**Hand-over after the visit: motion platform for training cabins**

The customer trains drivers and machine operators. It builds its own simulator cabins and looks after them at its sites. It needs a low-profile hexapod motion platform to go under them, about 40 a year. Price matters, but so does time out of service: think middle of the market.

**Load and motion**
- Payload 1500 kg, its centre of mass up to 750 mm above the deck.
- Travel, each axis alone from mid position: surge and sway ±180 mm, heave ±125 mm, pitch and roll ±16°, yaw ±18°.
- Heave speed at least 250 mm/s at any height.
- From mid position with full payload: 0.35 g in heave, 0.5 g in surge and sway.

**Fit**
- Trainees step in from a low stair, so the parked deck may stand at most 650 mm above the floor.
- Floor space 2.8 × 2.5 m. Whole platform at most 1300 kg.
- It goes in through a 900 mm door, and the site hoist lifts 500 kg.
- The cabin has three groups of four M16 bolts, 120° apart. In each group the bolts are 356 mm apart across, in rows 390 and 485 mm from the centre.
- Concrete floor, M16 anchors.

**Use**
- Indoors, 10 to 35 °C, eight hours a day, with long spells held still under load.
- 400 V three-phase, 32 A breaker, 11 kW average draw.
- Their technicians must reach plugs and fuses with the cabin in place.

**Safety**
- If the power fails, the cabin stays where it is.
- Stop buttons to EN 60204-1, category 1.
- If the controller fails and the deck runs past its travel at full speed and load, the platform must catch it by itself.

**Our side**
We're a sheet-metal and machining shop. Forty a year won't pay for press tools, and we don't cut gears.

---

**What 1500 kg asks of six legs**

With about 160 kg of top frame and legs, some 1660 kg moves. At rest each leg holds 1660 × 9.81 / 6 = 2.7 kN upright. The hard case is surge: the payload's centre is 750 mm over the deck, so 0.5 g tips the cabin as well as pushing it, and a few legs take most of that. My estimate for the worst combined move is 19 kN in a rod. A brake that closes at speed can bring more, so I size the legs for 23 kN.

**Getting the deck down to 650 mm**

Six electric cylinders are the obvious choice. Pitch moves a joint 515 mm from the centre by 515 × sin 16° = 142 mm each way, about 220 mm of stroke along a leg at 50°. With some 300 mm for nut, bearings and ends, a closed cylinder is 520 mm long and 400 mm high at that angle. Add 100 mm below it and 150 mm above, and all 650 mm are gone. Motors, brakes and their leads would also ride on the moving legs.

I use cranks and rods of fixed length instead. Motors stay on the floor and no cable runs up a leg. The crank is 164 mm and the rod 718 mm between joint centres. At neutral the deck stands at 812 mm with the cranks 48° below level. Parked, with the cranks 107.5° down, it stands at 596 mm.

**Motors that lie down**

A planetary gearmotor in line with each crank's axis would add about 700 mm outward from the crank. The machine would be over 3 m wide, against 2.8 m. A helical-bevel gearbox turns the motor through 90°, so two gearmotors lie tail to tail in one long module. Three modules at 120° make a base of 2530 × 2213 mm with lids at 422 mm.

One welded ring would be stiffer, but it wouldn't pass the door. A module is about 1770 mm long over its feet, under 500 mm wide with its cranks, and about 300 kg, so the hoist can take it. Bridges at the outer corners and braces inside join the three.

**From motor to crank**

- Ratio: 61/19 × 49/10 × 77/15 = 80.8.
- Rated torque at the crank: 19.7 Nm × 80.8 × 0.95 = 1510 Nm.
- Speed: 1450 rpm / 80.8 = 108°/s. The linkage turns that into 0.28 m/s of heave at the top of travel and 0.39 m/s at neutral.
- Holding at neutral: the deck rises 0.209 m per radian of crank, so 2710 N × 0.209 m = 570 Nm.
- 0.35 g in heave: 1.35 × 570 = 770 Nm through the gearbox. The motor needs 10 Nm for that and 7 Nm for its own rotor, of the 40 Nm that the inverter allows.

Combined moves use up the reserve. I estimate 2480 Nm in the worst move, which is exactly what the gearbox bears briefly (1550 × 1.6). That leaves no margin for an estimate, so the torque has to be worked out in full; if it comes out higher, combined moves must be gentler or the gearbox larger.

The crank overhangs. At 23 kN, the output bearing next to it sees about 23 × (267 + 64) / 128 = 60 kN. The gearbox supplier must confirm that.

**Crank, pin and rod**

The crank shaft is 42CrMo4, 60 mm, with two keys and a locking ring that takes up their play. Bending at the ring is 23 kN × 179 mm / 21,200 mm³ = 194 MPa. Two 20 mm S355 plates hold the crank pin. Its 30 mm journal sees 23 kN × 22 mm / 2650 mm³ = 191 MPa. Both sums are for bending alone; fatigue at the ring's edge and the journal's fillet must be calculated before release.

The lower joint is a bought wide-angle spherical bearing. The upper one is a cardan joint round a bought 30.2 × 80 cross kit; two cups share 23 kN and each bears 33 kN at rest. The rod is a 45 mm tube clamped end to end by an M16 stud at 70 kN, so it never opens under 23 kN of pull. The upper yokes sit on a V bracket at 45°, close to the rods' middle angle, which keeps the crosses' swing small.

**Catching an overrun**

The controller stops a crank at 106° down. At 107° an inductive sensor beside the crank's hub makes the inverter take the torque off and drop the brake, whatever the controller asks, unless the crank only creeps, as it does in parking. At 107.5° a steel striker meets a polyurethane block of 64 × 48 × 41 mm.

If that brake stays open, the block takes ½ × 0.005 × 151.8² = 58 J from the rotor, about 21 J from the moving load, and 570 Nm × 0.152 rad = 87 J of weight over its 8.7° of stroke: 166 J. I estimate its capacity at 190 J. The bridge behind it is S355, because the blow of up to 27 kN lands on its wing. The deck parks on the same blocks.

**Sheet for the shells, a casting for the yokes**

At 40 a year the shells are laser-cut and folded, 3 to 5 mm thick, with pressed-in nuts so that one person can close them. They weigh about 260 kg; in 10 mm plate that would more than double, and the platform would pass 1300 kg. Feet are welded stacks of laser-cut plate. The top frame is welded from 4 mm sheet and 10 mm V brackets, and has 10 mm plates screwed on where the cabin is bolted.

Upper and lower yokes are one part, 480 a year. That pays for a wax tool: milled from solid, over three quarters of the block would be chips. Only flange, bores and circlip grooves are machined.

**Heat, power and leads**

Motors held still under load get no air from their own shaft, so each has a 24 V blower, and each module has two 92 mm fans. Braking heat goes to resistors on an aluminium plate that stands off the outer panel. An inverter sits on each motor. Mains and control leads run through two of the braces, with a keyed plug at every inverter.

**Putting it together and opening it again**

Each gearmotor gets its crank, cheeks and foot. Two of them, with panels and floor, make a module. Modules are joined on site, then wired, and each crank is run alone. The top frame hangs in the hoist while the rods go on one at a time. Six screws open a module's middle lid over the inverter plugs and the fused board.

**Check against the brief**

- Payload 1500 kg: to be tested, once the gearbox supplier has confirmed the output bearing.
- Travel: the linkage reaches far enough, but what remains of it is to be checked once the monitor's stopping distance is known. Surge −213/+228, sway ±200.5, heave −143/+180 mm; pitch −19.7/+18.2°, roll ±20.3°, yaw ±22°.
- Heave speed: met, 280 mm/s at the slowest place.
- Acceleration: to be tested; for heave the drives have torque enough by calculation.
- Parked deck: met, 596 mm.
- Floor space and mass: met as modelled, 2530 × 2213 mm and 1145 kg. Props, cabinet, monitor and the larger buffers and bridges come on top, and their mass has to be checked against the 155 kg left.
- Door and hoist: met, with the top frame carried through on edge.
- Cabin bolts: met. M16 anchors: the holes fit; the anchors' hold in the concrete is to be tested.
- Eight hours a day at 35 °C, with long spells held still: to be tested. At worst a crank holds an estimated 1490 Nm of its rated 1510 Nm, so if the motors get too hot, they must be larger.
- Supply: 400 V met. The 11 kW average, and a 43 A peak behind the 32 A breaker, are to be tested.
- Plugs and fuses: met where the cabin leaves the lids free, missed under a wider one. There the deck must be raised and held by steel props that lock between the floor and the top beams. Still to be worked out are their section for the loaded deck, their seat on the beams' 4 mm flanges, and a way to place them without reaching under it.
- Power failure: the brake holds 32 × 80.8 = 2590 Nm against an estimated 1490 Nm at worst; to be tested.
- Category 1 stop: missed until there is a cabinet. Stop buttons, safety relay and controller belong in a separate one, whose circuits and layout have to be worked out, and which must be supplied with the platform. With it, drives ramp down, then torque goes off and brakes drop after 0.5 s; that is then to be tested.
- Overrun: missed at the end of roll and outside the envelope. The monitor, buffer and bridge described below have to be worked out first, and the whole then tested.
- Price: not costed.
- Time out of service: not shown; the exchange of a gearmotor and of a rod has to be planned and timed.

Trade-offs I accept, the first two only once their monitor, buffer and bridge are worked out:
- Axes share their travel in combined moves. Outside that envelope lie poses that no drive can hold, so the controller must keep the deck inside it. A separate monitor of all six crank angles must cut the torque and drop the brakes before such a pose; the stopping distance has to be worked out and may cost travel.
- One crank that overruns from the end of roll uses the whole buffer, and steel just touches. With its brake open as well, or in a free fall with all brakes open, the buffer isn't enough. Buffer and bridge must be enlarged for at least 58 + 21 + 1490 Nm × 0.152 rad = 305 J. In the same stroke that means about 27 × 305 / 190 = 43 kN on the bridge, and the striker can't simply grow wider, as it is 4 mm from the crank's front plate. So block, striker and bridge have to be worked out together. Against free fall the monitor must also drop the brakes at overspeed; three switches lie in series with each brake's coil, so no single fault holds all six open.
- A bridge can keep a small set after a hard stop, so bridge and buffer are inspected after every trip. How much set calls for a new bridge stays open until the stronger one is designed.
- Each crank's back plate is reamed with its own shaft, so the two are replaced as a pair.
- The upper joints have no boots and rely on the cups' seals and on greasing.

The model that follows has no props, no cabinet, no monitor, and no buffer and bridge for 305 J. I won't release it until every one is done.

design.py (build123d, millimetres) builds the pieces and their assembly, and ends with product, the parts list, where each made piece names the folder of its shop programs. Its other words: bodies: what moves as one, the first standing still; joins: how the copies of a body hold; joints: a tree, each at 0 in the pose drawn; loops: pins that close a linkage; couples: gears, screws, belts and cables; cables: drawn only; order: each copy with the way it comes from, and how far; show: about six seconds of the product at work; carries: the load of its use; yearly: how many are made in a year; spec: the ratings, loads, sizes and flows of such a product; drives: what moves each axis; tools: tool points with their payload; tolerances: datums, sizes and fits that matter, by piece. Part 1 of 4:

FILE: design.py
"""Low-profile six-crank motion platform for 1500 kg."""

import math

from build123d import *


# ---- Linkage. In a module, x runs along it from its middle and y outward from its middle plane.
MODULE_R = 817  # machine centre to a module's middle plane
AXIS_X, AXIS_Z = 704, 229  # crank axis
CRANK_R = 164
CRANK_ANGLE = -20  # as drawn; 0 is level, pointing to the module's middle
CRANK_RANGE = (-106, 40)  # the controller's limits
TRIP_ANGLE = -107  # where its sensor trips a crank's drive and brake
STOP_ANGLE = -107.5  # where a crank meets its buffer
BALL_R = 550  # machine centre to the plane of the ball joints
CROSS_X, CROSS_R, CROSS_Z = 141, 515, 762  # centre of an upper joint
DECK_Z = 912
WORKING_HEAVE = -100  # from the deck as drawn to its neutral height
# The controller's envelope about neutral. Each axis alone goes to its end; in a combined move, the shares of their travel that the axes take add up to 1 at most.
# Where that would take a crank below its range, as much sway with a little pitch does, all axes are scaled back together.
# Accelerations share 0.61 g, 0.41 g in heave and 250 deg/s2 in the same way, and fall to half between the middle of the envelope and its edge.
TRAVEL = {"sway": (-200.5, 200.5), "surge": (-213, 228), "heave": (-143.3, 180.4), "pitch": (-19.7, 18.2), "roll": (-20.3, 20.3), "yaw": (-22, 22)}
SCALE_BACK = 0.999  # one step of that scaling
# With 1500 kg whose centre is 750 over the deck, a rod carries 3.4 kN at neutral and its crank 560 Nm. In the whole envelope they take at most
# 11.5 kN and 1490 Nm at rest, and 19 kN and 2480 Nm in motion; a ball leans 22 degrees, and a collar stays 39 clear of the panels.
# The legs are sized for 23 kN: a brake that closes at speed, on the crank's shortest lever.

# ---- Stock and holes
THIN, SHEET, STOUT, PLATE = 3, 4, 5, 10
CLEAR = {4: 4.5, 5: 5.5, 6: 6.6, 8: 9, 10: 11, 12: 13.5, 14: 15.5, 16: 17.5, 20: 22}
CLINCH = {4: 5.4, 5: 6.4, 6: 8.7, 8: 10.5}  # holes for self-clinching nuts
STANDOFF_D = 7.1
GROMMET_HOLE = 40
SLIT = (13, 4)  # for a cable tie
SLIT_PITCH = 11

# ---- Foot
PAD_T, SOLE_T, CORE_T, SEAT_T = 8, 10, 8, 8
CORE_Z = PAD_T + SOLE_T
FOOT_Z = CORE_Z + CORE_T + SOLE_T
FOOT_RIM = [(854, 0, 330), (866, 84, 60), (890, 114, 18), (853, 158, 18), (812, 110, 40), (545, 110, 40), (513, 167, 20), (462, 148, 20), (500, 80, 80), (522, 0, 160)]
ANCHORS = [(856, 122), (504, 143)]  # M16 floor anchors; a drill and a socket pass the cheek's flare
FOOT_WINDOW = (665, 170, 100)  # middle, length, width
PAD_D = 38

# ---- Gearbox: helical-bevel, foot-mounted, 60 H7 hollow shaft with two keyways and a seat for a locking ring
BOX_Z, BOX_END, BOX_TOP = 49, 815, 327
BOX_HALF, BOX_PAD_HALF, BOX_RAIL, RAIL_T = 68, 86, 100, 22
BOX_PAD = [(690, 140, 10), (730, 140, 6), (757, 170, 6), (757, 290, 6), (730, 319, 6), (690, 319, 10), (620, 293, 10), (600, 229, 10), (620, 166, 10)]  # the faceted boss round the output bearings
BOX_BOLT_Y = 84
FOOT_BOLTS = [(x, y) for x in (590, 740) for y in (-BOX_BOLT_Y, BOX_BOLT_Y)]
END_BOLT_Z = (108, 300)
BOX_EYE = (624, 329)  # boss for the lifting eye, which holds the lid's tab
HOLLOW_HALF, HOLLOW_D, HOLLOW_SEAT = 90, 80, 62
TEETH = [(19, 61), (10, 49), (15, 77)]  # helical, bevel, helical
LAY_X, LAY_Z = 649.5, 150
MOTOR_X, MOTOR_Z = 478, 198  # flange face: 180 spigot, four M12 on 215
MOTOR_FLANGE, MOTOR_FLANGE_T, MOTOR_SPIGOT, MOTOR_BOLT = 186, 14, 180, 76
MOTOR_BOLTS = [(y, z) for y in (-MOTOR_BOLT, MOTOR_BOLT) for z in (-MOTOR_BOLT, MOTOR_BOLT)]
MOTOR_NM, MOTOR_RPM, GEAR_YIELD = 19.7, 1450, 0.95
BOX_NM, BOX_OVERLOAD = 1550, 1.6  # for good, and briefly: the inverter holds the motor to that, plus what speeds up the rotor, 40 Nm in all
INVERTER_Z, INVERTER_TAIL, MOTOR_LEAD_X = 300, 175, 365
INVERTER_PLUGS = [(342, 345), (384, 345)]
INVERTER_LUGS = [(x, y) for x in (320, 412) for y in (-75, 75)]
POWER_INLETS = {"in": (30, 345), "out": (30, 318)}  # M23 sockets on the inverter's tail
SIGNAL_INLETS, CHOPPER_INLET = {"bus": (-38, 358), "encoder": (0, 322)}, {"resistor": (0, 372)}  # M12, each with a key of its own
SMALL_INLETS = SIGNAL_INLETS | CHOPPER_INLET

# ---- Module
CHEEK_Y, TONGUE_Y, PANEL_Y = 111, 137, 141  # outer faces
FLARE_X, FLARE_ANGLE = 512, 45
CHEEK_LOW, CHEEK_STEP = 38, 176
PANEL_X, FLANGE_X, PANEL_LOW, PANEL_TOP, PANEL_FLANGE = 472, 460, 92, 419, 41
PANEL_SCREWS = [((414, 452)[k % 2], 371 - 51.5 * k) for k in range(6)]
FLANGE_SCREW_Y = 113
MIDDLE_LID_SCREWS, END_LID_SCREWS = (-137, 0, 137), (297, 395)
LID_NUTS = [(x, FLANGE_SCREW_Y) for x in (*MIDDLE_LID_SCREWS, *END_LID_SCREWS, *(-x for x in END_LID_SCREWS))]
FLOOR_SCREWS = range(-400, 401, 100)
TRIANGLE_PITCH, TRIANGLE_Z = 163.5, (259, 379)
FAN_X, FAN_Z, FAN_PITCH = 327, 177, 82.5
FAN_SCREWS = [(x * FAN_PITCH / 2, z * FAN_PITCH / 2) for x in (-1, 1) for z in (-1, 1)]
RESISTOR_X, RESISTOR_Z, RESISTOR_PITCH, RESISTOR_W, RESISTOR_H = 137, 146, 250, 80, 20
RESISTOR_PLATE_Z, RESISTOR_PLATE_HALF, RESISTOR_PLATE_T, RESISTOR_GAP = (103, 226), 273, 5, 8
RESISTOR_PLATE_SCREWS = [(x, z) for x in (-211, 0, 211) for z in (140, 216)]
RESISTOR_PLATE_SLOT = 6.5  # under the heads of the outer screws: the hot plate grows both ways from its middle pair
BOARD_Z, BOARD_SIZE, BOARD_PITCH, BOARD_T, BOARD_LIFT = 322, (140, 100), 86, 1.6, 12
BOARD_HOLES = [(x * BOARD_PITCH / 2, y * BOARD_PITCH / 2) for x in (-1, 1) for y in (-1, 1)]
SOCKETS = {"bus": (0, -40), "lamp": (0, 40), "drive": (22, 36), "brake": (58, 20), "blower": (58, -2), "fan": (58, -17), "sensor": (58, -32)}  # on the board, right half
CLIP_POINTS = [(-18, 252), (18, 252)]
CABLE_HOLES = [(-170, 150), (0, 180), (170, 150)]
LID_Z, LID_Y, LID_WAIST = PANEL_TOP + THIN, 135, 90
SLOPE_X, SLOPE_ANGLE = 516, 53.5
SLOPE_SCREW = (55, 88)  # down the slope, across
TAG_SCREW, TAG_SIZE, TAG_T = (15, 22), (16, 64), 1  # down the slope, across
LAMP_SCREW_X, LAMP_HOLE = 70, 14
EARTH_STUD, FRAME_STUD, REAR_STUD = (800, 57), (0, 133), (45, 346)  # on an inner cheek, an inner panel and the rear panel
MAINS_Z, SIGNAL_Z, PLUG_H = 262, 340, 40  # the supply's plugs, in the middle of the rear panel

# ---- Bridge and brace. At a corner, y runs outward from the machine's centre and x across.
BRIDGE_R, BRIDGE_Z, BRIDGE_END = 1029, (41, 331), 918
BRIDGE_SCREW = (73, 299)
STOP_SCREWS = [(656, 127), (676, 127)]
STOP_R, STOP_Z, STOP_T = (624, 698), (113, 191), 10
BUFFER_Z, BUFFER_L, BUFFER_W, BUFFER_FLOOR, BUFFER_HEAD_D, BUFFER_SCREWS = 148, 64, 48, 5, 8, [(-12, 0), (12, 0)]
BOND_CLIP_AT, BOND_Z = (683, 150), (140, 188)  # on the stop plate; the bond's height behind the bridge and over a buffer
SENSOR_SCREWS = [(768, 686), (768, 706)]
SENSOR_X, SENSOR_R, SENSOR_Z, SENSOR_GAP = 780, 650, AXIS_Z + 12, 1
BRACE_R, BRACE_Z, BRACE_TOP, HORN_Z = (440, 560), (95, 194), 200, 315
BRACE_SCREWS, BRACE_SCREW_Z = range(-276, 277, 138), 178
HORN_SCREW_X, HORN_SCREW_Z = (98, 237), (135, 290)
TRUNK_CLIPS = [(x, 457) for x in (-200, 200)]  # on the inner wall's flange

# ---- Console, on the inner side of the rear module
CONSOLE_R, CONSOLE_KNEE, CONSOLE_Z, CONSOLE_ANGLE = 442, 182, (108, 243), 65
CONSOLE_HALF = (75, 165, 197)  # at the back, the brow and the front
CONSOLE_TOP_SCREWS = [(-52, 649), (52, 649)]
CONSOLE_FRONT_SCREWS = [(x, 128) for x in (-180, 0, 180)]
CONSOLE_BACK_SCREWS = [(x, z) for x in (-50, 50) for z in (155, 205)]
PILOT_X, PILOT_DOWN, PILOT_HOLE = 68, 29, 22.5
CONSOLE_EARTH_X = 165
TERMINAL_H, SOCKET_H, LOCK_WASHER_T = 30, 8.5, 0.8
TERMINAL_AT, TERMINAL_W, TERMINAL_PITCH = (0, 545), 30, 70
TERMINAL_SCREWS = [(TERMINAL_AT[0] + side * TERMINAL_PITCH / 2, TERMINAL_AT[1]) for side in (-1, 1)]

# ---- Crank: z runs along its axis, inward from the module's middle plane
CRANK_T, CRANK_BACK = 20, 157
CRANK_FACE = CRANK_BACK + 3 * CRANK_T
HUB_R, TIP_R, HUB_BOLT_R = 55, 48, 40
HUB_BOLTS = [(HUB_BOLT_R * math.cos(math.radians(a)), HUB_BOLT_R * math.sin(math.radians(a))) for a in range(30, 360, 60)]
CAM_R, CAM_ANGLE = 50, 60  # the reference sensor is on from -72 down to the trip angle
STRIKER_T, STRIKER_RIM, STRIKER_SCREWS, STRIKER_HEAD_D, FLANK_FILLET = 10, 2, [(-18, 0), (18, 0)], 13.44, 6
SHAFT_D, SHAFT_FIT, SHAFT_FILLET, SHAFT_FLANGE_D, SHAFT_PILOT_D, SHAFT_PILOT = 60, 0.01, 2.5, 104, 40, 5  # ground to h6, with no step
KEY_W, KEY_H, KEY_L, KEY_DEPTH, KEY_Z, HUB_KEYWAY = 18, 11, 125, 7, 7, 4.4  # DIN 6885 A
RING_D, RING_Z = 68, (76, 88)  # locking ring in the hollow shaft's mouth
DOWEL_D, DOWEL_L, DOWEL_SEAT = 10, 30, 12  # clocks the back plate on the shaft's flange; the crank pin clocks the front plate
PIN_D, JOURNAL_D, NECK_D, PIN_COLLAR_D = 40, 30, 38, 62
BALL_Z, BALL_D, BALL_HALF, RACE_D, RACE_HALF = MODULE_R - BALL_R, 60, 22, 72, 11
SPACER_BORE, SPACER_D = PIN_D + 0.2, 70
PIN_CAP_T, PIN_DISC_D, PIN_DISC_T = 14, 56, 15
SHAFT_DISC_D, SHAFT_DISC_T = RING_D - 1, 20
RACE_PRESS, RACE_NIP = 0.03, 0.25  # an N7 seat, less deep than the narrowest ring is wide
SLIP = 0.03

# ---- Rod and upper joint
ROD_D = 45
ROD_BORE, ROD_THREAD, ROD_SUNK, ROD_SEAT_D = 17, 16, 2.5, 45.2
ROD_PIN_D, ROD_PIN_L, ROD_PIN_R, ROD_PIN_SUNK = 5, 20, 15.5, 11  # two spring pins in each end
EYE_R, EYE_BACK, EYE_LIP_D, EYE_NECK, EYE_NECK_W, EYE_NECK_T = 52, 15, 66, 80, 62, 46
EYE_THREAD, EYE_DRILL, STUD_L, STUD_IN_EYE = 26, 31, 580, 22
EYE_COVER_D, EYE_COVER_T, EYE_SCREW_R = 103, 5, 43
YOKE_H, YOKE_FLANGE_T, FLANGE_AF, FLANGE_BOLT_R = 96, 12, 122, 59
FLANGE_BOLTS = [(FLANGE_BOLT_R * math.sin(math.radians(a)), FLANGE_BOLT_R * math.cos(math.radians(a))) for a in range(0, 360, 60)]
YOKE_HOLLOW_D = 44
YOKE_PILOT_D, YOKE_PILOT, YOKE_BORE, EAR_BEVEL = 50, 3, 33, 3
EAR_R, EAR_ROOT, EAR_IN, EAR_OUT, THROAT, EAR_BEVELLED = 21, 31, 28, 44, 62, 34
COLLAR_T = 18
CUP_D, CROSS_SPAN = 30.2, 80  # the standard cross kit: its cups, and the length over them
CUP_L, CUP_FLOOR, CUP_PRESS, TRUNNION_D, ARM_D, GREASE_WAY = 19, 4, 0.03, 20, 22, 3
CIRCLIP_T, GROOVE_D, GROOVE_W = 1.2, 31.4, 1.3  # DIN 472
GROOVE_IN = (CROSS_SPAN + CIRCLIP_T - GROOVE_W) / 2  # a groove's inner flank: the circlip lies in its middle when the cup is pressed home

# ---- Top frame
TOP_R, TOP_HALF, CABIN_HALF, CABIN_IN = 596, 215, 206, 324
TOP_UNDER = DECK_Z - PLATE - SHEET
BEAM_R, BEAM_LOW, BEAM_FLANGE, SKIRT_LOW = 388, 775, 44, 868
VEE_R, VEE_BEND = (424, TOP_R), 30
CABIN_BOLTS = [(x, y) for x in (-178, 178) for y in (390, 485)]  # M16
PLATE_SCREWS, SUNK_HEAD_D = [(x, y) for x in (-165, 165) for y in (440, 530, 580)], 22.4
TIE_R, TIE_SCREWS = (196, 236), [(26, 366), (48, 366)]
APRON_H = 26


# ---- Geometry


def sin(angle):
    return math.sin(math.radians(angle))


def cos(angle):
    return math.cos(math.radians(angle))


def tan(angle):
    return math.tan(math.radians(angle))


def both(half):
    """An outline that is symmetric about the y axis, from its right half, drawn upward."""
    return [*half, *((-p[0], *p[1:]) for p in reversed(half) if p[0])]


def at_corner(x, y):
    """A point near a module's right end, measured from the machine's centre, in that corner's coordinates."""
    return y * cos(30) - x * sin(30), x * cos(30) + y * sin(30)


def along_module(r, y):
    """Where a wall that stands r from the centre across a corner reaches y."""
    return (r - y * sin(30)) / cos(30)


def outline(points, mode=Mode.ADD):
    """Adds a polygon to the sketch; a point (x, y, r) is a corner rounded by r."""
    corners = [Vector(p[0], p[1]) for p in points]
    runs = []
    for k, (point, corner) in enumerate(zip(points, corners)):
        if len(point) == 2:
            runs.append([corner])
            continue
        back, on = ((corners[(k + step) % len(corners)] - corner).normalized() for step in (-1, 1))
        half = back.get_angle(on) / 2
        reach, bulge = point[2] / tan(half), point[2] / sin(half) - point[2]
        runs.append([corner + back * reach, corner + (back + on).normalized() * bulge, corner + on * reach])
    edges = [Edge.make_three_point_arc(*run) for run in runs if len(run) == 3]
    edges += [Edge.make_line(a[-1], b[0]) for a, b in zip(runs, runs[1:] + runs[:1]) if (a[-1] - b[0]).length > 1e-6]
    face = Face(Wire(edges))
    add(face if face.normal_at().Z > 0 else -face, mode=mode)


def window(x0, x1, y0, y1, r):
    outline([(x0, y0, r), (x1, y0, r), (x1, y1, r), (x0, y1, r)], Mode.SUBTRACT)


def triangles(count, pitch, low, high, r, middle=True):
    """A row of equilateral windows that point down and up in turn, the middle one down."""
    half = (high - low + r) * tan(30)
    for k in range(-(count // 2), count // 2 + 1):
        base, tip = (low, high + r) if k % 2 else (high, low - r)
        if k or middle:
            outline([(k * pitch - half, base, r), (k * pitch + half, base, r), (k * pitch, tip, r)], Mode.SUBTRACT)


def circles(points, d):
    with Locations(*points):
        Circle(d / 2, mode=Mode.SUBTRACT)


def slits(x, y, turn=0):
    with Locations(Location((x, y), turn)), GridLocations(0, SLIT_PITCH, 1, 2):
        SlotOverall(*SLIT, mode=Mode.SUBTRACT)


def holes(plane, points, d, depth=30):
    """Holes square to a plane, reaching half the depth to each side of it."""
    with Locations(*(plane.location * Pos(*p) for p in points)):
        Cylinder(d / 2, depth, mode=Mode.SUBTRACT)


def blind(plane, d, depth, drill=None, drill_depth=0):
    """A hole from the plane's origin down its -z; a tapped one runs on as its core hole and ends in the drill's point."""
    core, end = (drill or d) / 2, drill_depth or depth
    step = [(d / 2, -depth)] * bool(drill) + [(core, -depth)] * bool(drill)
    section = [(0, 0), (d / 2, 0), *step, (core, -end), (0, -end - core * tan(20))]
    face = Face(Wire.make_polygon([plane.from_local_coords((r, 0, z)) for r, z in section]))
    revolve(face, Axis(plane.origin, plane.z_dir), mode=Mode.SUBTRACT)


def turned(profile, axis=Axis.Z, mode=Mode.ADD):
    """Revolves a profile of (radius, place along the axis), with optional corner radii."""
    plane = Plane(axis.position, z_dir=axis.direction)
    with BuildSketch(Plane(plane.origin, x_dir=plane.x_dir, z_dir=-plane.y_dir), mode=Mode.PRIVATE) as section:
        outline(profile)
    revolve(section.sketch.faces(), axis, mode=mode)


def solid_profile(r, z0, z1):
    return [(0, z0), (r, z0), (r, z1), (0, z1)]


def tube_profile(r0, r1, z0, z1):
    return [(r0, z0), (r1, z0), (r1, z1), (r0, z1)]


def ring_profile(bore, outside, z0, z1, edge=0.5):
    """Section of a ring with its edges broken."""
    a, b = bore / 2, outside / 2
    return [(a + edge, z0), (b - edge, z0), (b, z0 + edge), (b, z1 - edge), (b - edge, z1), (a + edge, z1), (a, z1 - edge), (a, z0 + edge)]


def setback(angle, radius):
    """From the corner where two faces would meet to the start of the bend between them."""
    return radius * tan(abs(angle) / 2)


def bend_axis(plane, a, b, angle, t, r):
    p, q = plane.from_local_coords(a), plane.from_local_coords(b)
    return Axis(p + plane.z_dir * (t + r), p - q) if angle > 0 else Axis(p - plane.z_dir * r, q - p)


def folded(plane, a, b, angle, t, r=None):
    """The plane of a flange beyond a bend along a-b. Its coordinates run on from those of the sheet."""
    axis = bend_axis(plane, a, b, angle, t, r or t)
    way = Axis((0, 0, 0), axis.direction)
    origin = axis.position + (plane.origin - axis.position).rotate(way, abs(angle))
    return Plane(origin, x_dir=plane.x_dir.rotate(way, abs(angle)), z_dir=plane.z_dir.rotate(way, abs(angle)))


def fold(plane, a, b, angle, t, r=None):
    """Adds a bend to a sheet that lies on the plane, left of a-b; a positive angle folds up. Gives the flange's plane."""
    p, q, up = plane.from_local_coords(a), plane.from_local_coords(b), plane.z_dir * t
    revolve(Face(Wire.make_polygon([p, q, q + up, p + up])), bend_axis(plane, a, b, angle, t, r or t), abs(angle))
    return folded(plane, a, b, angle, t, r)


def flange(plane, a, b, angle, t, length, corner=5):
    """A bend with a plain flange of that length beyond it."""
    beyond = fold(plane, a, b, angle, t)
    out = (Vector(*b) - Vector(*a)).normalized().cross(Vector(0, 0, 1)) * length
    with BuildSketch(beyond, mode=Mode.PRIVATE) as leg:
        outline([a, (a[0] + out.X, a[1] + out.Y, corner), (b[0] + out.X, b[1] + out.Y, corner), b])
    extrude(leg.sketch, t, dir=beyond.z_dir)


def upright(y):
    """The plane at y with coordinates x and z; a sheet on it grows toward -y."""
    return Plane.XZ.offset(-y)


def mirrored(part, plane=Plane.YZ):
    with BuildPart() as other:
        add(part.mirror(plane))
    return other.part


# ---- Foot: a welded stack of laser-cut plates


def foot_sketch():
    outline([*FOOT_RIM, *((x, -y, r) for x, y, r in reversed(FOOT_RIM) if y)])
    circles([(x, side * y) for x, y in ANCHORS for side in (-1, 1)], 18)
    with Locations((FOOT_WINDOW[0], 0)):
        RectangleRounded(*FOOT_WINDOW[1:], 20, mode=Mode.SUBTRACT)


def make_foot_pad():
    with BuildPart() as pad:
        with BuildSketch():
            Circle(PAD_D / 2)
            circles([(0, 0)], 18)
        extrude(amount=PAD_T)
    return pad.part


def make_foot_sole():
    with BuildPart() as sole:
        with BuildSketch(Plane.XY.offset(PAD_T)):
            foot_sketch()
            for x, y in FOOT_BOLTS:  # notches for the bolts' heads
                window(x - 20, x + 20, y * 0.8, y * 1.6, 15)
        extrude(amount=SOLE_T)
    return sole.part


def make_foot_core():
    with BuildPart() as core:
        with BuildSketch(Plane.XY.offset(CORE_Z)):
            foot_sketch()
            circles(FOOT_BOLTS, CLEAR[14])
            for side in (-1, 1):  # notches that take the welds between the plates
                for x, y, turn in ((862, 56, 80), (531, 133, 118), (655, 110, 0), (825, 124, 50)):
                    with Locations(Location((x, side * y), side * turn)):
                        RectangleRounded(22, 16, 4, mode=Mode.SUBTRACT)
        extrude(amount=CORE_T)
    return core.part


def make_foot_top():
    with BuildPart() as top:
        with BuildSketch(Plane.XY.offset(CORE_Z + CORE_T)):
            foot_sketch()
            circles(FOOT_BOLTS, CLEAR[14])
        extrude(amount=SOLE_T)
    return top.part


def make_gearbox_seat():
    with BuildPart() as seat:
        with BuildSketch(Plane.XY.offset(BOX_Z - SEAT_T)):
            with Locations((FOOT_WINDOW[0], 0)):
                RectangleRounded(230, 2 * BOX_RAIL, 10)
                RectangleRounded(*FOOT_WINDOW[1:], 20, mode=Mode.SUBTRACT)
            circles(FOOT_BOLTS, CLEAR[14])
        extrude(amount=SEAT_T)
    return seat.part


# ---- Cheeks: the sides of a gearbox's cage

CHEEK = upright(CHEEK_Y)
CHEEK_TOP = PANEL_TOP - 1
CHEEK_END = BOX_END - STOUT
FLARE_START = FLARE_X + setback(FLARE_ANGLE, STOUT)
FLARE_END = FLARE_START - (TONGUE_Y - CHEEK_Y) / sin(FLARE_ANGLE) + setback(FLARE_ANGLE, STOUT) + setback(FLARE_ANGLE, 2 * STOUT)
FLARE_BEND = ((FLARE_START, CHEEK_TOP), (FLARE_START, CHEEK_LOW), -FLARE_ANGLE, STOUT)
FLARE = folded(CHEEK, *FLARE_BEND)
FLARE_CLIPS = [((FLARE_START + FLARE_END) / 2 + x, z) for x in (-8, 8) for z in (257, 313)]
SLOPE = Plane((SLOPE_X, 0, LID_Z), x_dir=(cos(SLOPE_ANGLE), 0, -sin(SLOPE_ANGLE)), z_dir=(sin(SLOPE_ANGLE), 0, cos(SLOPE_ANGLE)))


def on_slope(down, under):
    """A point of the cheek, so far down the end lid's slope and so far under that lid."""
    point = SLOPE.from_local_coords((down, 0, -THIN - under))
    return point.X, point.Z


def cheek(outer):
    fold_z, lip, relief = FOOT_Z + 2 * STOUT, 2 * STOUT, 2 * STOUT + 3
    flange_x, lip_from, lip_to = (527, 785), 34, 96
    reach = CHEEK_Y - 2 * STOUT
    with BuildPart() as part:
        with BuildSketch(CHEEK):
            bottom = [(FLARE_START, CHEEK_LOW), (flange_x[0] - STOUT, CHEEK_LOW), (flange_x[0] - STOUT, fold_z + 3), (flange_x[0], fold_z + 3), (flange_x[0], fold_z),
                      (flange_x[1], fold_z), (flange_x[1], fold_z + 3), (flange_x[1] + STOUT, fold_z + 3), (flange_x[1] + STOUT, CHEEK_LOW), (CHEEK_END, CHEEK_LOW, 3)]
            knee = on_slope((on_slope(0, 0)[1] - CHEEK_STEP) / sin(SLOPE_ANGLE), 0)
            notch = [on_slope(*p) for p in ((lip_to + STOUT, 0), (lip_to + STOUT, relief), (lip_to, relief), (lip_to, lip), (lip_from, lip), (lip_from, relief), (lip_from - STOUT, relief), (lip_from - STOUT, 0), (3, 0))]
            outline([*bottom, (CHEEK_END, 150, 5), (792, CHEEK_STEP, 10), (*knee, 40), *notch, (FLARE_START, CHEEK_TOP)])
            outline([(528, 230, 6), (580, 230, 14), (580, 187, 14), (540, 187, 8), (528, 200, 8)], Mode.SUBTRACT)
            for x0, x1 in ((563, 622), (723, 790)):  # spanner windows at the foot bolts
                outline([(x0, 69, 9), (x1, 69, 9), (x1, 113, 8), (x1 - 13, 126, 8), (x0 + 13, 126, 8), (x0, 113, 8)], Mode.SUBTRACT)
            window(529, 548, 60, 127, 9)
            circles([(690, 72)], 24)
            circles([EARTH_STUD], CLEAR[8])
            slits(577, 297)
        extrude(amount=STOUT)
        flange(CHEEK, (flange_x[0], fold_z), (flange_x[1], fold_z), 90, STOUT, reach - 62)
        holes(Plane.XY.offset(FOOT_Z), [p for p in FOOT_BOLTS if p[1] > 0], CLEAR[14], 14)
        flange(CHEEK, on_slope(lip_to, lip), on_slope(lip_from, lip), 90, STOUT, reach - 74)
        holes(SLOPE, [SLOPE_SCREW], CLINCH[8])
        if outer:
            flange(CHEEK, (CHEEK_END, 74), (CHEEK_END, 142), 90, STOUT, reach - 52, 16)
            holes(Plane.YZ.offset(BOX_END), [(BOX_BOLT_Y, END_BOLT_Z[0])], CLEAR[14], 14)
        with BuildSketch(fold(CHEEK, *FLARE_BEND)):
            outline([(FLARE_START, CHEEK_LOW), (FLARE_START, CHEEK_TOP), (FLARE_END, CHEEK_TOP), (FLARE_END, PANEL_LOW)])
            circles(FLARE_CLIPS, STANDOFF_D)
            circles([((FLARE_START + FLARE_END) / 2, 404)], CLEAR[8])
        extrude(amount=STOUT)
        tongue = fold(FLARE, (FLARE_END, CHEEK_TOP), (FLARE_END, PANEL_LOW), FLARE_ANGLE, STOUT)
        with BuildSketch(upright(TONGUE_Y)):
            root, low, high = tongue.from_local_coords((FLARE_END, 0)).X, PANEL_LOW + 9, PANEL_TOP - 10
            outline([(root, PANEL_LOW), (root, CHEEK_TOP), (PANEL_X, CHEEK_TOP), (FLANGE_X + 3, high), (399, high, 8), (399, low, 8), (FLANGE_X + 3, low), (PANEL_X, PANEL_LOW)])
            circles(PANEL_SCREWS, CLINCH[8])
        extrude(amount=STOUT)
    return part.part


def make_outer_cheek_right():
    return cheek(True)


def make_outer_cheek_left():
    return mirrored(cheek(True))


def make_inner_cheek_left():
    return cheek(False)


def make_inner_cheek_right():
    return mirrored(cheek(False))


# ---- Panels, floor and lids

PANEL = upright(PANEL_Y)
PANEL_FOLDS = (PANEL_LOW + 2 * SHEET, PANEL_TOP - 2 * SHEET)


def panel_sketch():
    low, high = PANEL_FOLDS
    outline(both([(FLANGE_X, low), (PANEL_X, low + 7, 5), (PANEL_X, high - 7, 5), (FLANGE_X, high)]))
    circles([(side * x, z) for x, z in PANEL_SCREWS for side in (-1, 1)], CLEAR[8])


def panel_flanges():
    low, high = PANEL_FOLDS
    flange(PANEL, (-FLANGE_X, low), (FLANGE_X, low), 90, SHEET, PANEL_FLANGE - 2 * SHEET)
    flange(PANEL, (FLANGE_X, high), (-FLANGE_X, high), 90, SHEET, PANEL_FLANGE - 2 * SHEET)
    holes(Plane.XY.offset(PANEL_LOW), [(x, FLANGE_SCREW_Y) for x in FLOOR_SCREWS], CLINCH[6])
    holes(Plane.XY.offset(PANEL_TOP), LID_NUTS, CLINCH[8])


def outer_panel(rear):
    with BuildPart() as panel:
        with BuildSketch(PANEL):
            panel_sketch()
            triangles(5, TRIANGLE_PITCH, *TRIANGLE_Z, 11, middle=not rear)
            if rear:
                circles([(0, MAINS_Z)], 40.5)
                circles([(0, SIGNAL_Z)], 25.5)
                circles([REAR_STUD], CLEAR[5])
            for x in (-FAN_X, FAN_X):
                circles([(x + a, FAN_Z + b) for a, b in FAN_SCREWS], CLEAR[4])
                for r, count, first in ((39, 5, 90), (29.5, 4, 45), (20, 4, 0)):  # grille
                    sweep = 360 / count - math.degrees((2 * SHEET + 1) / r)
                    for k in range(count):
                        a = first + k * 360 / count
                        arc = Edge.make_three_point_arc(*((x + r * cos(a + s), FAN_Z + r * sin(a + s)) for s in (-sweep / 2, 0, sweep / 2)))
                        SlotArc(arc, SHEET, mode=Mode.SUBTRACT)
            circles([(x, z) for x, z in RESISTOR_PLATE_SCREWS if not x], CLEAR[4])
            with Locations(*((x, z) for x, z in RESISTOR_PLATE_SCREWS if x)):
                SlotOverall(RESISTOR_PLATE_SLOT, CLEAR[4], mode=Mode.SUBTRACT)
        extrude(amount=SHEET)
        panel_flanges()
    return panel.part


def make_outer_panel():
    return outer_panel(False)


def make_rear_panel():
    """Has the supply's plugs in place of the middle window"""
    return outer_panel(True)


def make_inner_panel():
    with BuildPart() as panel:
        with BuildSketch(PANEL):
            panel_sketch()
            for side in (-1, 1):
                for x0, x1, z0, z1 in ((280, 395, 293, 371), (140, 218, 293, 371), (280, 395, 137, 215)):
                    window(side * x0, side * x1, z0, z1, 10)
                circles([(side * x, z) for x in HORN_SCREW_X for z in HORN_SCREW_Z], CLINCH[8])
                circles([(side * 30, BOARD_Z + z) for z in (-30, 30)], CLEAR[4])
            window(-29, 29, 380, 399, 6)
            circles([*CLIP_POINTS, *((x, BOARD_Z + z) for x, z in BOARD_HOLES)], STANDOFF_D)
            circles(CONSOLE_BACK_SCREWS, CLINCH[6])
            circles([FRAME_STUD], CLEAR[8])
            circles(CABLE_HOLES, GROMMET_HOLE)
        extrude(amount=SHEET)
        panel_flanges()
    return panel.part


def make_module_floor():
    with BuildPart() as floor:
        with BuildSketch(Plane.XY.offset(PANEL_LOW - THIN)):
            RectangleRounded(2 * FLANGE_X, 2 * LID_Y, 8)
            circles([(x, side * FLANGE_SCREW_Y) for x in FLOOR_SCREWS for side in (-1, 1)], CLEAR[6])
            with GridLocations(50, 0, 17, 1):  # air for the motors
                SlotOverall(150, 10, rotation=90, mode=Mode.SUBTRACT)
        extrude(amount=THIN)
    return floor.part


def make_middle_lid():
    with BuildPart() as lid:
        with BuildSketch(Plane.XY.offset(PANEL_TOP)):
            outline(both([(150, -LID_Y, 6), (188, -LID_WAIST, 20), (188, LID_WAIST, 20), (150, LID_Y, 6)]))
            circles([(x, side * FLANGE_SCREW_Y) for x in MIDDLE_LID_SCREWS for side in (-1, 1)], CLEAR[8])
            circles([(-LAMP_SCREW_X, 0), (LAMP_SCREW_X, 0)], CLEAR[5])
            circles([(0, 0)], LAMP_HOLE)
        extrude(amount=THIN)
    return lid.part


def make_end_lid():
    top, half, tab = Plane.XY.offset(PANEL_TOP), CHEEK_Y - 2 * STOUT, 50
    brow = SLOPE_X - setback(SLOPE_ANGLE, 2 * THIN)
    hem = (LID_Z - BOX_EYE[1] - THIN) / sin(SLOPE_ANGLE) - setback(SLOPE_ANGLE, THIN)
    under = SLOPE.offset(-THIN)
    with BuildPart() as lid:
        with BuildSketch(top):
            side = [(brow, half), (brow - 2, CHEEK_Y, 2), (486, LID_Y, 6), (255, LID_Y, 6), (285, LID_WAIST, 20)]
            outline([*side, *((p[0], -p[1], *p[2:]) for p in reversed(side))])
            circles([(x, s * FLANGE_SCREW_Y) for x in END_LID_SCREWS for s in (-1, 1)], CLEAR[8])
            window(405, 435, -53, 53, 10)
        extrude(amount=THIN)
        fold(top, (brow, -half), (brow, half), -SLOPE_ANGLE, THIN)
        with BuildSketch(under):
            start = SLOPE_X - brow
            outline([(start, -half), (hem, -half, 8), (hem, half, 8), (start, half)])
            window(SLOPE_SCREW[0] - 19, SLOPE_SCREW[0] + 19, -57, 57, 16)
            circles([(SLOPE_SCREW[0], s * SLOPE_SCREW[1]) for s in (-1, 1)], CLEAR[8])
            circles([(TAG_SCREW[0], s * TAG_SCREW[1]) for s in (-1, 1)], STANDOFF_D)
        extrude(amount=THIN)
        root = fold(under, (hem, -tab), (hem, tab), SLOPE_ANGLE, THIN).from_local_coords((hem, 0)).X
        with BuildSketch(Plane.XY.offset(BOX_EYE[1])):
            outline([(root, -tab), (root + 20, -tab, 10), (BOX_EYE[0] + 22, -22, 18), (BOX_EYE[0] + 22, 22, 18), (root + 20, tab, 10), (root, tab)])
            circles([(BOX_EYE[0], 0)], CLEAR[10])
        extrude(amount=THIN)
    return lid.part


def make_axis_tag():
    with BuildPart() as tag:
        with BuildSketch():
            RectangleRounded(*TAG_SIZE, 3)
            circles([(0, side * TAG_SCREW[1]) for side in (-1, 1)], CLEAR[4])
        extrude(amount=TAG_T)
    return tag.part


def make_resistor_plate():
    """Gives the heat of two braking resistors to the fans' air; it stands off the outer panel on ceramic spacers, screwed with 1 Nm so that its ends can slide"""
    with BuildPart() as plate:
        with BuildSketch(upright(TONGUE_Y - RESISTOR_GAP)):
            outline(both([(RESISTOR_PLATE_HALF, z, 6) for z in RESISTOR_PLATE_Z]))
            circles(RESISTOR_PLATE_SCREWS, 4)
            circles([(a * RESISTOR_X + b * RESISTOR_PITCH / 2, RESISTOR_Z + z) for a in (-1, 1) for b in (-1, 1) for z in (-RESISTOR_W / 4, RESISTOR_W / 4)], 4)
        extrude(amount=RESISTOR_PLATE_T)
    return plate.part


def make_module_board():
    with BuildPart() as board:
        with BuildSketch():
            Rectangle(*BOARD_SIZE)
            circles(BOARD_HOLES, 4.3)
        extrude(amount=BOARD_T)
    return board.part


# ---- Bridge, sensor bracket and brace

WING_X = BOX_END + STOUT
WING_ROOT = (BRIDGE_R - WING_X * cos(30)) / sin(30)
BRIDGE_HALF = at_corner(WING_X, WING_ROOT)[0] - setback(30, STOUT)


def wing_plane(side):
    """The outer face of a bridge's wing; its coordinates are side times the distance from the machine's centre, and z."""
    return Plane((-side * WING_X * sin(30), WING_X * cos(30), 0), x_dir=(cos(30), side * sin(30), 0), z_dir=(side * sin(30), -cos(30), 0))


def make_bridge():
    face, (low, high) = upright(BRIDGE_R), BRIDGE_Z
    root = WING_ROOT + setback(30, STOUT)
    with BuildPart() as bridge:
        with BuildSketch(face):
            outline(both([(75, 112, 35), (BRIDGE_HALF - 2, low), (BRIDGE_HALF, low), (BRIDGE_HALF, high)]))
            for side in (-1, 1):
                window(side * 48, side * 98, 151, 260, 18)
                circles([(side * BRIDGE_SCREW[0], BRIDGE_SCREW[1])], CLEAR[8])
                slits(side * 116, 272)
        extrude(amount=STOUT)
        for side in (-1, 1):
            fold(face, *[(side * BRIDGE_HALF, low), (side * BRIDGE_HALF, high)][::side], -30, STOUT)
            with BuildSketch(wing_plane(side)):
                rim = [(root, low), (766, low, 4), (775, 52, 4), (775, 168, 20), (868, 260, 15), (BRIDGE_END, 260, 5), (BRIDGE_END, high, 5), (root, high)]
                outline([(side * p[0], *p[1:]) for p in rim])
                outline([(side * x, z, r) for x, z, r in ((680, 153, 16), (702, 153, 12), (794, 258, 6), (680, 258, 8))], Mode.SUBTRACT)
                window(side * 659, side * 699, 52, 112, 6)
                window(side * 713, side * 737, 52, 74, 3)
                bolts = [(-BOX_BOLT_Y, END_BOLT_Z[0]), (-BOX_BOLT_Y, END_BOLT_Z[1]), (BOX_BOLT_Y, END_BOLT_Z[1])]
                circles([(side * (MODULE_R + y), z) for y, z in bolts], CLEAR[14])
                circles([(side * x, z) for x, z in STOP_SCREWS], CLEAR[5])
                slits(side * 661, 256, 90)
            extrude(amount=STOUT)
    return bridge.part


STOP_FACE = BOX_END - STOP_T
BUFFER_R = MODULE_R - CRANK_BACK - CRANK_T / 2  # in line with the crank's back plate
BUFFER_T = STOP_FACE - AXIS_X - CAM_R - STRIKER_T


def make_stop_plate():
    """Backs a crank's buffer, and leads its blow into the fold at the root of the bridge's wing, where the bridge is stiffest"""
    with BuildPart() as plate:
        with BuildSketch():
            (near, far), (low, high) = STOP_R, STOP_Z
            outline([(near, low, 2), (far, low, 2), (far, high, 2), (near, high, 2)])
            circles(STOP_SCREWS, 5)
            circles([BOND_CLIP_AT, *((BUFFER_R + y, BUFFER_Z + z) for z, y in BUFFER_SCREWS)], 4)
        extrude(amount=STOP_T / 2, both=True)
    return plate.part


def buffer_sketch():
    RectangleRounded(BUFFER_L, BUFFER_W, 2)


def make_buffer():
    """The crank's end stop, on which the deck also parks; it takes a loaded drive that overruns at full speed, also if the brake stays open"""
    with BuildPart() as buffer:
        with BuildSketch():
            buffer_sketch()
            circles(BUFFER_SCREWS, CLEAR[4])
        extrude(amount=BUFFER_T)
        holes(top_face(BUFFER_T), BUFFER_SCREWS, BUFFER_HEAD_D, 2 * (BUFFER_T - BUFFER_FLOOR))
    return buffer.part


def make_bridge_lid():
    top, gap, half = Plane.XY.offset(BOX_TOP), 0.5, 110
    wall, edge = BRIDGE_R - STOUT, 722
    fold_y = wall - 2 * SHEET
    with BuildPart() as lid:
        with BuildSketch(top):
            nook = (wall - gap - (BOX_END - gap) * cos(30)) / sin(30)
            outline(both([(0, edge / cos(30), 200), (*at_corner(edge, 872), 15), (*at_corner(BOX_END - gap, BRIDGE_END), 4), at_corner(BOX_END - gap, nook),
                          (half + SHEET, wall - gap), (half + SHEET, fold_y - 3), (half, fold_y - 3), (half, fold_y)]))
            for side in (-1, 1):
                x, y = at_corner(766, MODULE_R)
                with Locations(Location((side * x, y), side * 30)):
                    SlotOverall(52, 20, mode=Mode.SUBTRACT)
                circles([(side * x, y) for x, y in (at_corner(*p) for p in SENSOR_SCREWS)], CLEAR[5])
        extrude(amount=SHEET)
        flange(top, (half, fold_y), (-half, fold_y), -90, SHEET, 38)
        holes(upright(wall), [(side * BRIDGE_SCREW[0], BRIDGE_SCREW[1]) for side in (-1, 1)], CLINCH[8])
    return lid.part


def make_sensor_bracket_right():
    """Hangs the reference sensor beside the crank's hub"""
    leg, top = Plane.YZ.offset(SENSOR_X), BOX_TOP - 2 * THIN
    y0, y1 = SENSOR_SCREWS[0][1] - 12, SENSOR_SCREWS[1][1] + 9
    with BuildPart() as bracket:
        with BuildSketch(leg):
            outline([(y0, top), (y0, top - 15, 10), (SENSOR_R - 16, SENSOR_Z + 20, 15), (SENSOR_R - 16, SENSOR_Z - 16, 10), (SENSOR_R + 20, SENSOR_Z - 16, 10), (y1, top - 30, 15), (y1, top)])
            circles([(SENSOR_R, SENSOR_Z)], 12.5)
        extrude(amount=THIN)
        flange(leg, (y1, top), (y0, top), -90, THIN, 20, 4)
        holes(Plane.XY.offset(BOX_TOP), SENSOR_SCREWS, CLINCH[5], 10)
    return bracket.part


def make_sensor_bracket_left():
    return mirrored(make_sensor_bracket_right())


def brace_wall(r, screw_x, toward):
    """A wall of the brace, r from the centre, with a horn at each end that is screwed to a module's inner panel."""
    face, panel_r = upright(r), MODULE_R - PANEL_Y
    corner = along_module(panel_r, r)
    end, (low, high), lip = corner - setback(60, 2 * SHEET), BRACE_Z, corner - 70
    screw = end + along_module(r, panel_r) - setback(60, 2 * SHEET) - screw_x
    with BuildPart() as wall:
        with BuildSketch(face):
            outline(both([(lip, low + 2 * SHEET), (lip + 20, low + 15), (end, low + 15), (end, HORN_Z), (end - 40, HORN_Z, 20), (end - 120, high, 20)]))
            triangles(9, 66, 123, 161, 4)
            circles([(x, BRACE_SCREW_Z) for x in BRACE_SCREWS], CLEAR[8])
        extrude(amount=SHEET)
        flange(face, (-lip, low + 2 * SHEET), (lip, low + 2 * SHEET), 90 * toward, SHEET, 22)
        for side in (-1, 1):
            with BuildSketch(fold(face, *[(side * end, low + 15), (side * end, HORN_Z)][::side], 60, SHEET)):
                outline([(side * end, low + 15), (side * (screw + 18), low + 15, 8), (side * (screw + 18), HORN_Z, 22), (side * end, HORN_Z)])
                circles([(side * screw, z) for z in HORN_SCREW_Z], CLEAR[8])
            extrude(amount=SHEET)
    return wall.part


def make_brace_inner_wall():
    with BuildPart() as wall:
        add(brace_wall(BRACE_R[0], HORN_SCREW_X[0], -1))
        holes(Plane.XY.offset(BRACE_Z[0]), TRUNK_CLIPS, 5)
    return wall.part


def make_brace_outer_wall():
    return brace_wall(BRACE_R[1], HORN_SCREW_X[1], 1)


def make_brace_cover():
    top, half, short = Plane.XY.offset(BRACE_TOP - SHEET), 400, MODULE_R - PANEL_Y - 16
    near, far = BRACE_R[0] + 2 * SHEET, BRACE_R[1] - 3 * SHEET
    with BuildPart() as cover:
        with BuildSketch(top):
            outline(both([(along_module(short, near), near, 4), (along_module(short, far), far, 4)]))
            with Locations((0, (near + far) / 2)), GridLocations(115, 0, 7, 1):
                RectangleRounded(66, 56, 8, mode=Mode.SUBTRACT)
        extrude(amount=SHEET)
        flange(top, (-half, near), (half, near), -90, SHEET, 28)
        flange(top, (half, far), (-half, far), -90, SHEET, 28)
        holes(upright((near + far) / 2), [(x, BRACE_SCREW_Z) for x in BRACE_SCREWS], CLINCH[8], 140)
    return cover.part


# ---- Console

CONSOLE_BACK = MODULE_R - PANEL_Y
CONSOLE_SLOPE_L = (CONSOLE_Z[1] - CONSOLE_KNEE) / sin(CONSOLE_ANGLE)
CONSOLE_BROW = CONSOLE_R + CONSOLE_SLOPE_L * cos(CONSOLE_ANGLE)

CONSOLE_SLOPE = Plane((0, CONSOLE_BROW, CONSOLE_Z[1]), x_dir=(1, 0, 0), z_dir=(0, -sin(CONSOLE_ANGLE), cos(CONSOLE_ANGLE)))


def make_console_cover():
    top, under = Plane.XY.offset(CONSOLE_Z[1] - THIN), CONSOLE_SLOPE.offset(-THIN)
    back, brow, front = CONSOLE_HALF
    upper, lower = setback(CONSOLE_ANGLE, 2 * THIN), setback(90 - CONSOLE_ANGLE, 2 * THIN)
    with BuildPart() as cover:
        with BuildSketch(top):
            outline(both([(brow, CONSOLE_BROW + upper), (brow, CONSOLE_BROW + 25, 10), (back, CONSOLE_BACK - 2, 6)]))
            circles(CONSOLE_TOP_SCREWS, CLEAR[6])
        extrude(amount=THIN)
        fold(top, (-brow, CONSOLE_BROW + upper), (brow, CONSOLE_BROW + upper), -CONSOLE_ANGLE, THIN)
        with BuildSketch(under):
            outline(both([(front, lower - CONSOLE_SLOPE_L), (brow, -upper)]))
            circles([(side * PILOT_X, -PILOT_DOWN) for side in (-1, 1)], PILOT_HOLE)
            circles([(side * CONSOLE_EARTH_X, -PILOT_DOWN - 4) for side in (-1, 1)], CLEAR[5])
        extrude(amount=THIN)
        flange(under, (-front, lower - CONSOLE_SLOPE_L), (front, lower - CONSOLE_SLOPE_L), CONSOLE_ANGLE - 90, THIN, CONSOLE_KNEE - lower - CONSOLE_Z[0])
        holes(upright(CONSOLE_R), CONSOLE_FRONT_SCREWS, CLEAR[6], 10)
    return cover.part


def make_console_tray():
    """Carries the terminals"""
    floor, low = Plane.XY.offset(CONSOLE_Z[0]), CONSOLE_Z[0] + 2 * THIN
    near, far, wide, narrow = CONSOLE_R + 3 * THIN, CONSOLE_BACK - 2 * THIN, CONSOLE_HALF[2] - 3, CONSOLE_HALF[0] - 8
    side_from, side_to = (CONSOLE_HALF[1] - 14, near + 40), (narrow + 3, far - 12)
    with BuildPart() as tray:
        with BuildSketch(floor):
            outline(both([(wide, near), (wide, near + 20, 5), (side_from[0] - 4, near + 20, 4), side_from, side_to, (narrow, far)]))
            circles(TERMINAL_SCREWS, CLINCH[4])
        extrude(amount=THIN)
        flange(floor, (-wide, near), (wide, near), 90, THIN, 28)
        holes(upright(CONSOLE_R + THIN), CONSOLE_FRONT_SCREWS, CLINCH[6], 10)
        flange(floor, side_from, side_to, 90, THIN, 64)
        flange(floor, (-side_to[0], side_to[1]), (-side_from[0], side_from[1]), 90, THIN, 64)
        fold(floor, (narrow, far), (-narrow, far), 90, THIN)
        wall, high = upright(CONSOLE_BACK), CONSOLE_Z[1] - 3 * THIN
        with BuildSketch(wall):
            outline(both([(narrow, low), (narrow, high)]))
            circles(CONSOLE_BACK_SCREWS, CLEAR[6])
            circles([FRAME_STUD], CLEAR[8])
            circles([CABLE_HOLES[1]], GROMMET_HOLE + 14)
        extrude(amount=THIN)
        flange(wall, (narrow, high), (-narrow, high), 90, THIN, 32)
        holes(Plane.XY.offset(CONSOLE_Z[1]), CONSOLE_TOP_SCREWS, CLINCH[6], 20)
    return tray.part


# ---- Crank

SHAFT_END = 2 - HOLLOW_SEAT
FLANGE_Z = (CRANK_BACK + CRANK_T, CRANK_BACK + 2 * CRANK_T)
TAPS = {6: (5, 13, 17), 14: (12, 28, 35), 16: (14, 32, 39)}  # core hole, depth of the thread, depth of the hole
CRANK_TAPER = math.degrees(math.asin((HUB_R - TIP_R) / CRANK_R))
FLANK_SLANT = -90 - STOP_ANGLE  # the striker meets the buffer flat


def top_face(z):
    return Plane.XY.offset(z)


def bottom_face(z):
    return Plane((0, 0, z), z_dir=(0, 0, -1))


def centre_thread(plane, d):
    core, thread, depth = TAPS[d]
    blind(plane, d, thread, core, depth)


def shaft_profile(stock=0):
    seat, rim, pilot = (SHAFT_D - SHAFT_FIT) / 2 + stock, SHAFT_FLANGE_D / 2, (SHAFT_PILOT_D - SLIP) / 2
    back, front = FLANGE_Z
    end = front + SHAFT_PILOT - 0.5
    return [(0, SHAFT_END), (seat - 1 - stock, SHAFT_END), (seat, SHAFT_END + 1 + stock), (seat, back, SHAFT_FILLET),
            (rim - 1, back), (rim, back + 1), (rim, front - 1), (rim - 1, front), (pilot, front, 0.8), (pilot, end - 1), (pilot - 1, end), (0, end)]


def key_sketch():
    with Locations((0, KEY_Z)):
        SlotOverall(KEY_L, KEY_W, rotation=90)


def make_crank_shaft():
    """From quenched and tempered bar, like the crank pin."""
    with BuildPart() as shaft:
        turned(shaft_profile())
        centre_thread(bottom_face(SHAFT_END), 16)
        centre_thread(top_face(FLANGE_Z[1] + SHAFT_PILOT - 0.5), 14)
        holes(top_face(sum(FLANGE_Z) / 2), HUB_BOLTS, CLEAR[10])
        holes(top_face(sum(FLANGE_Z) / 2), [(HUB_BOLT_R, 0)], DOWEL_D)
        mouth(HUB_BOLT_R, FLANGE_Z[1], DOWEL_D, edge=0.5)
        for side in (-1, 1):
            with BuildSketch(Plane.YZ.offset(side * (SHAFT_D / 2 - KEY_DEPTH))):
                key_sketch()
            extrude(amount=side * KEY_H, mode=Mode.SUBTRACT)
    return shaft.part


SLEEVE = (SHAFT_D + 0.2, RING_D - 0.2, CRANK_BACK - RING_Z[1])  # bore, outside, length


def make_shaft_sleeve():
    """Sets the crank's distance from the gearbox, and presses the locking ring when the shaft is drawn home"""
    with BuildPart() as sleeve:
        turned(ring_profile(*SLEEVE[:2], 0, SLEEVE[2]))
    return sleeve.part


def crank_sketch():
    Circle(HUB_R)
    with Locations((CRANK_R, 0)):
        Circle(TIP_R)
    hub, tip = (HUB_R * sin(CRANK_TAPER), HUB_R * cos(CRANK_TAPER)), (CRANK_R + TIP_R * sin(CRANK_TAPER), TIP_R * cos(CRANK_TAPER))
    outline([(hub[0], -hub[1]), (tip[0], -tip[1]), tip, hub])
    circles([(CRANK_R, 0)], PIN_D)


def mouth(x, z, d, way=1, edge=1):
    """Lead-in chamfer of a bore along z, on a face that looks that way."""
    turned([(0, z), (d / 2 + edge, z), (d / 2, z - way * edge), (0, z - way * edge)], Axis((x, 0, 0), (0, 0, 1)), Mode.SUBTRACT)


def striker_seat(side):
    """Where the striker lies on the flank of a right or left crank; z points to the buffer."""
    along, out = Vector(cos(FLANK_SLANT), -side * sin(FLANK_SLANT)), Vector(sin(FLANK_SLANT), side * cos(FLANK_SLANT))
    return Plane(along * (AXIS_Z - BUFFER_Z) + out * CAM_R + Vector(0, 0, CRANK_BACK + CRANK_T / 2), x_dir=along, z_dir=out)


def flank_relief():
    """What is cut from the lower flank of a back plate. It ends the sensor's cam, and gives the buffer its room and its stroke"""
    cam_end = AXIS_Z - SENSOR_Z - HUB_R * sin(TRIP_ANGLE - STOP_ANGLE)
    with BuildSketch(mode=Mode.PRIVATE) as relief:
        with Locations(Rot(0, 0, -FLANK_SLANT) * Pos(cam_end, CAM_R)):
            Rectangle(2 * CRANK_R, CRANK_R, align=Align.MIN)
        circles([(CRANK_R, 0)], SPACER_D)
        fillet(relief.vertices().sort_by_distance((CRANK_R, 0))[:2], FLANK_FILLET)
    return relief.sketch


def make_crank_back_plate():
    """Of a right crank."""
    relief = flank_relief()
    with BuildPart() as plate:
        with BuildSketch(top_face(CRANK_BACK)) as plan:
            crank_sketch()
            outline([(0, 0), (-HUB_R - 1, (HUB_R + 1) * tan(CAM_ANGLE)), (-HUB_R - 1, -(HUB_R + 1) * tan(CAM_ANGLE))], Mode.SUBTRACT)
            Circle(CAM_R)
            add(relief, mode=Mode.SUBTRACT)
            fillet(plan.vertices().sort_by(Axis.X)[-1], FLANK_FILLET)
            circles([(0, 0)], SHAFT_D)
            circles(HUB_BOLTS, 10)
        extrude(amount=CRANK_T)
        for x, y in STRIKER_SCREWS:
            centre_thread(Plane(striker_seat(1).location * Pos(x, y)), 6)
        blind(Plane((HUB_BOLT_R, 0, FLANGE_Z[0])), DOWEL_D, DOWEL_SEAT)
        mouth(HUB_BOLT_R, FLANGE_Z[0], DOWEL_D, edge=0.5)
        mouth(0, FLANGE_Z[0], SHAFT_D, edge=SHAFT_FILLET)
        mouth(CRANK_R, FLANGE_Z[0], PIN_D)
    return plate.part


def make_crank_back_plate_left():
    return mirrored(make_crank_back_plate(), Plane.XZ)


def striker_blank():
    with BuildPart() as blank:
        with BuildSketch():
            RectangleRounded(BUFFER_L + 2 * STRIKER_RIM, BUFFER_W + 2 * STRIKER_RIM, 3)
        extrude(amount=STRIKER_T)
    return blank.part


def make_striker():
    """Spreads the blow of the crank's back plate over the whole buffer"""
    with BuildPart() as striker:
        add(striker_blank())
        with Locations(top_face(STRIKER_T)), Locations(*STRIKER_SCREWS):
            CounterSinkHole(CLEAR[6] / 2, STRIKER_HEAD_D / 2, STRIKER_T, 90)
    return striker.part


def make_crank_front_plate():
    with BuildPart() as plate:
        with BuildSketch(top_face(FLANGE_Z[1])):
            crank_sketch()
            circles([(0, 0)], CLEAR[14])
            circles(HUB_BOLTS, CLEAR[10])
        extrude(amount=CRANK_T)
        holes(top_face(FLANGE_Z[1]), [(0, 0)], SHAFT_PILOT_D, 2 * SHAFT_PILOT)
        mouth(0, FLANGE_Z[1], SHAFT_PILOT_D, -1)
        mouth(CRANK_R, CRANK_FACE, PIN_D)
    return plate.part


PIN_ENDS = (CRANK_BACK + 1, BALL_Z + BALL_HALF - 1)


def pin_profile():
    shank, collar, journal = (PIN_D - SLIP) / 2, PIN_COLLAR_D / 2, (JOURNAL_D - SLIP) / 2
    (back, front), seat = PIN_ENDS, BALL_Z - BALL_HALF
    return [(0, back), (shank - 1, back), (shank, back + 1), (shank, CRANK_FACE, 0.8), (collar - 0.5, CRANK_FACE), (collar, CRANK_FACE + 0.5), (collar, CRANK_FACE + 8),
            (NECK_D / 2, seat), (journal, seat, 0.8), (journal, front - 1), (journal - 1, front), (0, front)]


def make_crank_pin():
    with BuildPart() as pin:
        turned(pin_profile())
        centre_thread(bottom_face(PIN_ENDS[0]), 16)
        centre_thread(top_face(PIN_ENDS[1]), 14)
    return pin.part


def cap_profile():
    bore, neck, rim = CLEAR[14] / 2, NECK_D / 2, 23
    return [(bore, 0), (neck, 0), (rim, 8), (rim, PIN_CAP_T - 2), (rim - 2, PIN_CAP_T), (bore, PIN_CAP_T)]


def make_pin_cap():
    with BuildPart() as cap:
        turned(cap_profile())
    return cap.part


def make_crank_spacer():
    with BuildPart() as spacer:
        turned(ring_profile(SPACER_BORE, SPACER_D, 0, CRANK_T, 1))
    return spacer.part


def disc(d, t):
    """Thick enough to bridge a bore under twice the preload of its M16."""
    with BuildPart() as part:
        with BuildSketch():
            Circle(d / 2)
            circles([(0, 0)], CLEAR[16])
        extrude(amount=t)
    return part.part


def make_pin_disc():
    return disc(PIN_DISC_D, PIN_DISC_T)


def make_shaft_disc():
    return disc(SHAFT_DISC_D, SHAFT_DISC_T)


# ---- Rod

BALL = Vector(AXIS_X - CRANK_R * cos(CRANK_ANGLE), BALL_R, AXIS_Z + CRANK_R * sin(CRANK_ANGLE))
CROSS = Vector(CROSS_X, CROSS_R, CROSS_Z)
ROD_L = (CROSS - BALL).length
TUBE_L = round(ROD_L - EYE_NECK - YOKE_H - COLLAR_T + ROD_SUNK, 2)
EYE_SCREWS = [(EYE_SCREW_R * cos(a), EYE_SCREW_R * sin(a)) for a in range(45, 360, 90)]
EYE_LOCK_X = EYE_NECK - 11
COLLAR_RECESS = YOKE_PILOT + 0.5
EYE_FACE, RACE_SEAT_D = RACE_HALF - RACE_NIP, RACE_D - RACE_PRESS
ROD_PINS, EYE_PIN_SEAT = [(side * ROD_PIN_R, 0) for side in (-1, 1)], ROD_PIN_L - ROD_PIN_SUNK + 1


def eye_sketch():
    knee, half = EYE_NECK - 18, EYE_NECK_W / 2
    flare = math.degrees(math.atan2(half, knee) + math.acos(EYE_R / math.hypot(knee, half)))
    side = [(EYE_NECK, half, 4), (knee, half, 20), (EYE_R * cos(flare), EYE_R * sin(flare))]
    Circle(EYE_R)
    outline([*side, *((p[0], -p[1], *p[2:]) for p in reversed(side))])


def make_rod_eye():
    """Holds the spherical bearing; the rod leaves along x."""
    with BuildPart() as eye:
        with BuildSketch():
            eye_sketch()
        extrude(amount=EYE_NECK_T / 2, both=True)
        for z, way in ((EYE_FACE, 1), (-EYE_BACK, -1)):
            with BuildSketch(top_face(z)):
                Rectangle(2 * EYE_R, 3 * EYE_R)
            extrude(amount=way * EYE_NECK_T, mode=Mode.SUBTRACT)
        holes(Plane.XY, [(0, 0)], EYE_LIP_D, EYE_NECK_T)
        holes(Plane.XY, [(0, 0)], RACE_SEAT_D, 2 * RACE_HALF)
        mouth(0, EYE_FACE, RACE_SEAT_D, edge=0.5)
        holes(Plane.XY, EYE_SCREWS, 6, EYE_NECK_T)
        blind(Plane.YZ.offset(EYE_NECK), ROD_THREAD, EYE_THREAD, TAPS[ROD_THREAD][0], EYE_DRILL)
        for z, _ in ROD_PINS:
            blind(Plane((EYE_NECK, 0, z), z_dir=(1, 0, 0)), ROD_PIN_D, EYE_PIN_SEAT)
        holes(upright(EYE_NECK_W / 2), [(EYE_LOCK_X, 0)], 6, EYE_NECK_W - 10)
    return eye.part


def make_eye_cover():
    with BuildPart() as cover:
        with BuildSketch(top_face(RACE_HALF)):
            Circle(EYE_COVER_D / 2)
            circles([(0, 0)], EYE_LIP_D)
            circles(EYE_SCREWS, CLEAR[6])
        extrude(amount=EYE_COVER_T)
    return cover.part


def make_rod():
    """A tube that the eye's long stud clamps between eye and collar with 70 kN; pins in both ends clock the two and take the torque of its nut."""
    with BuildPart() as rod:
        turned(tube_profile(ROD_BORE / 2, ROD_D / 2, 0, TUBE_L))
        chamfer(rod.edges().filter_by(GeomType.CIRCLE).group_by(SortBy.RADIUS)[-1], 0.5)
        for z, way in ((0, -1), (TUBE_L, 1)):
            for x, y in ROD_PINS:
                blind(Plane((x, y, z), z_dir=(0, 0, way)), ROD_PIN_D, ROD_PIN_SUNK)
    return rod.part
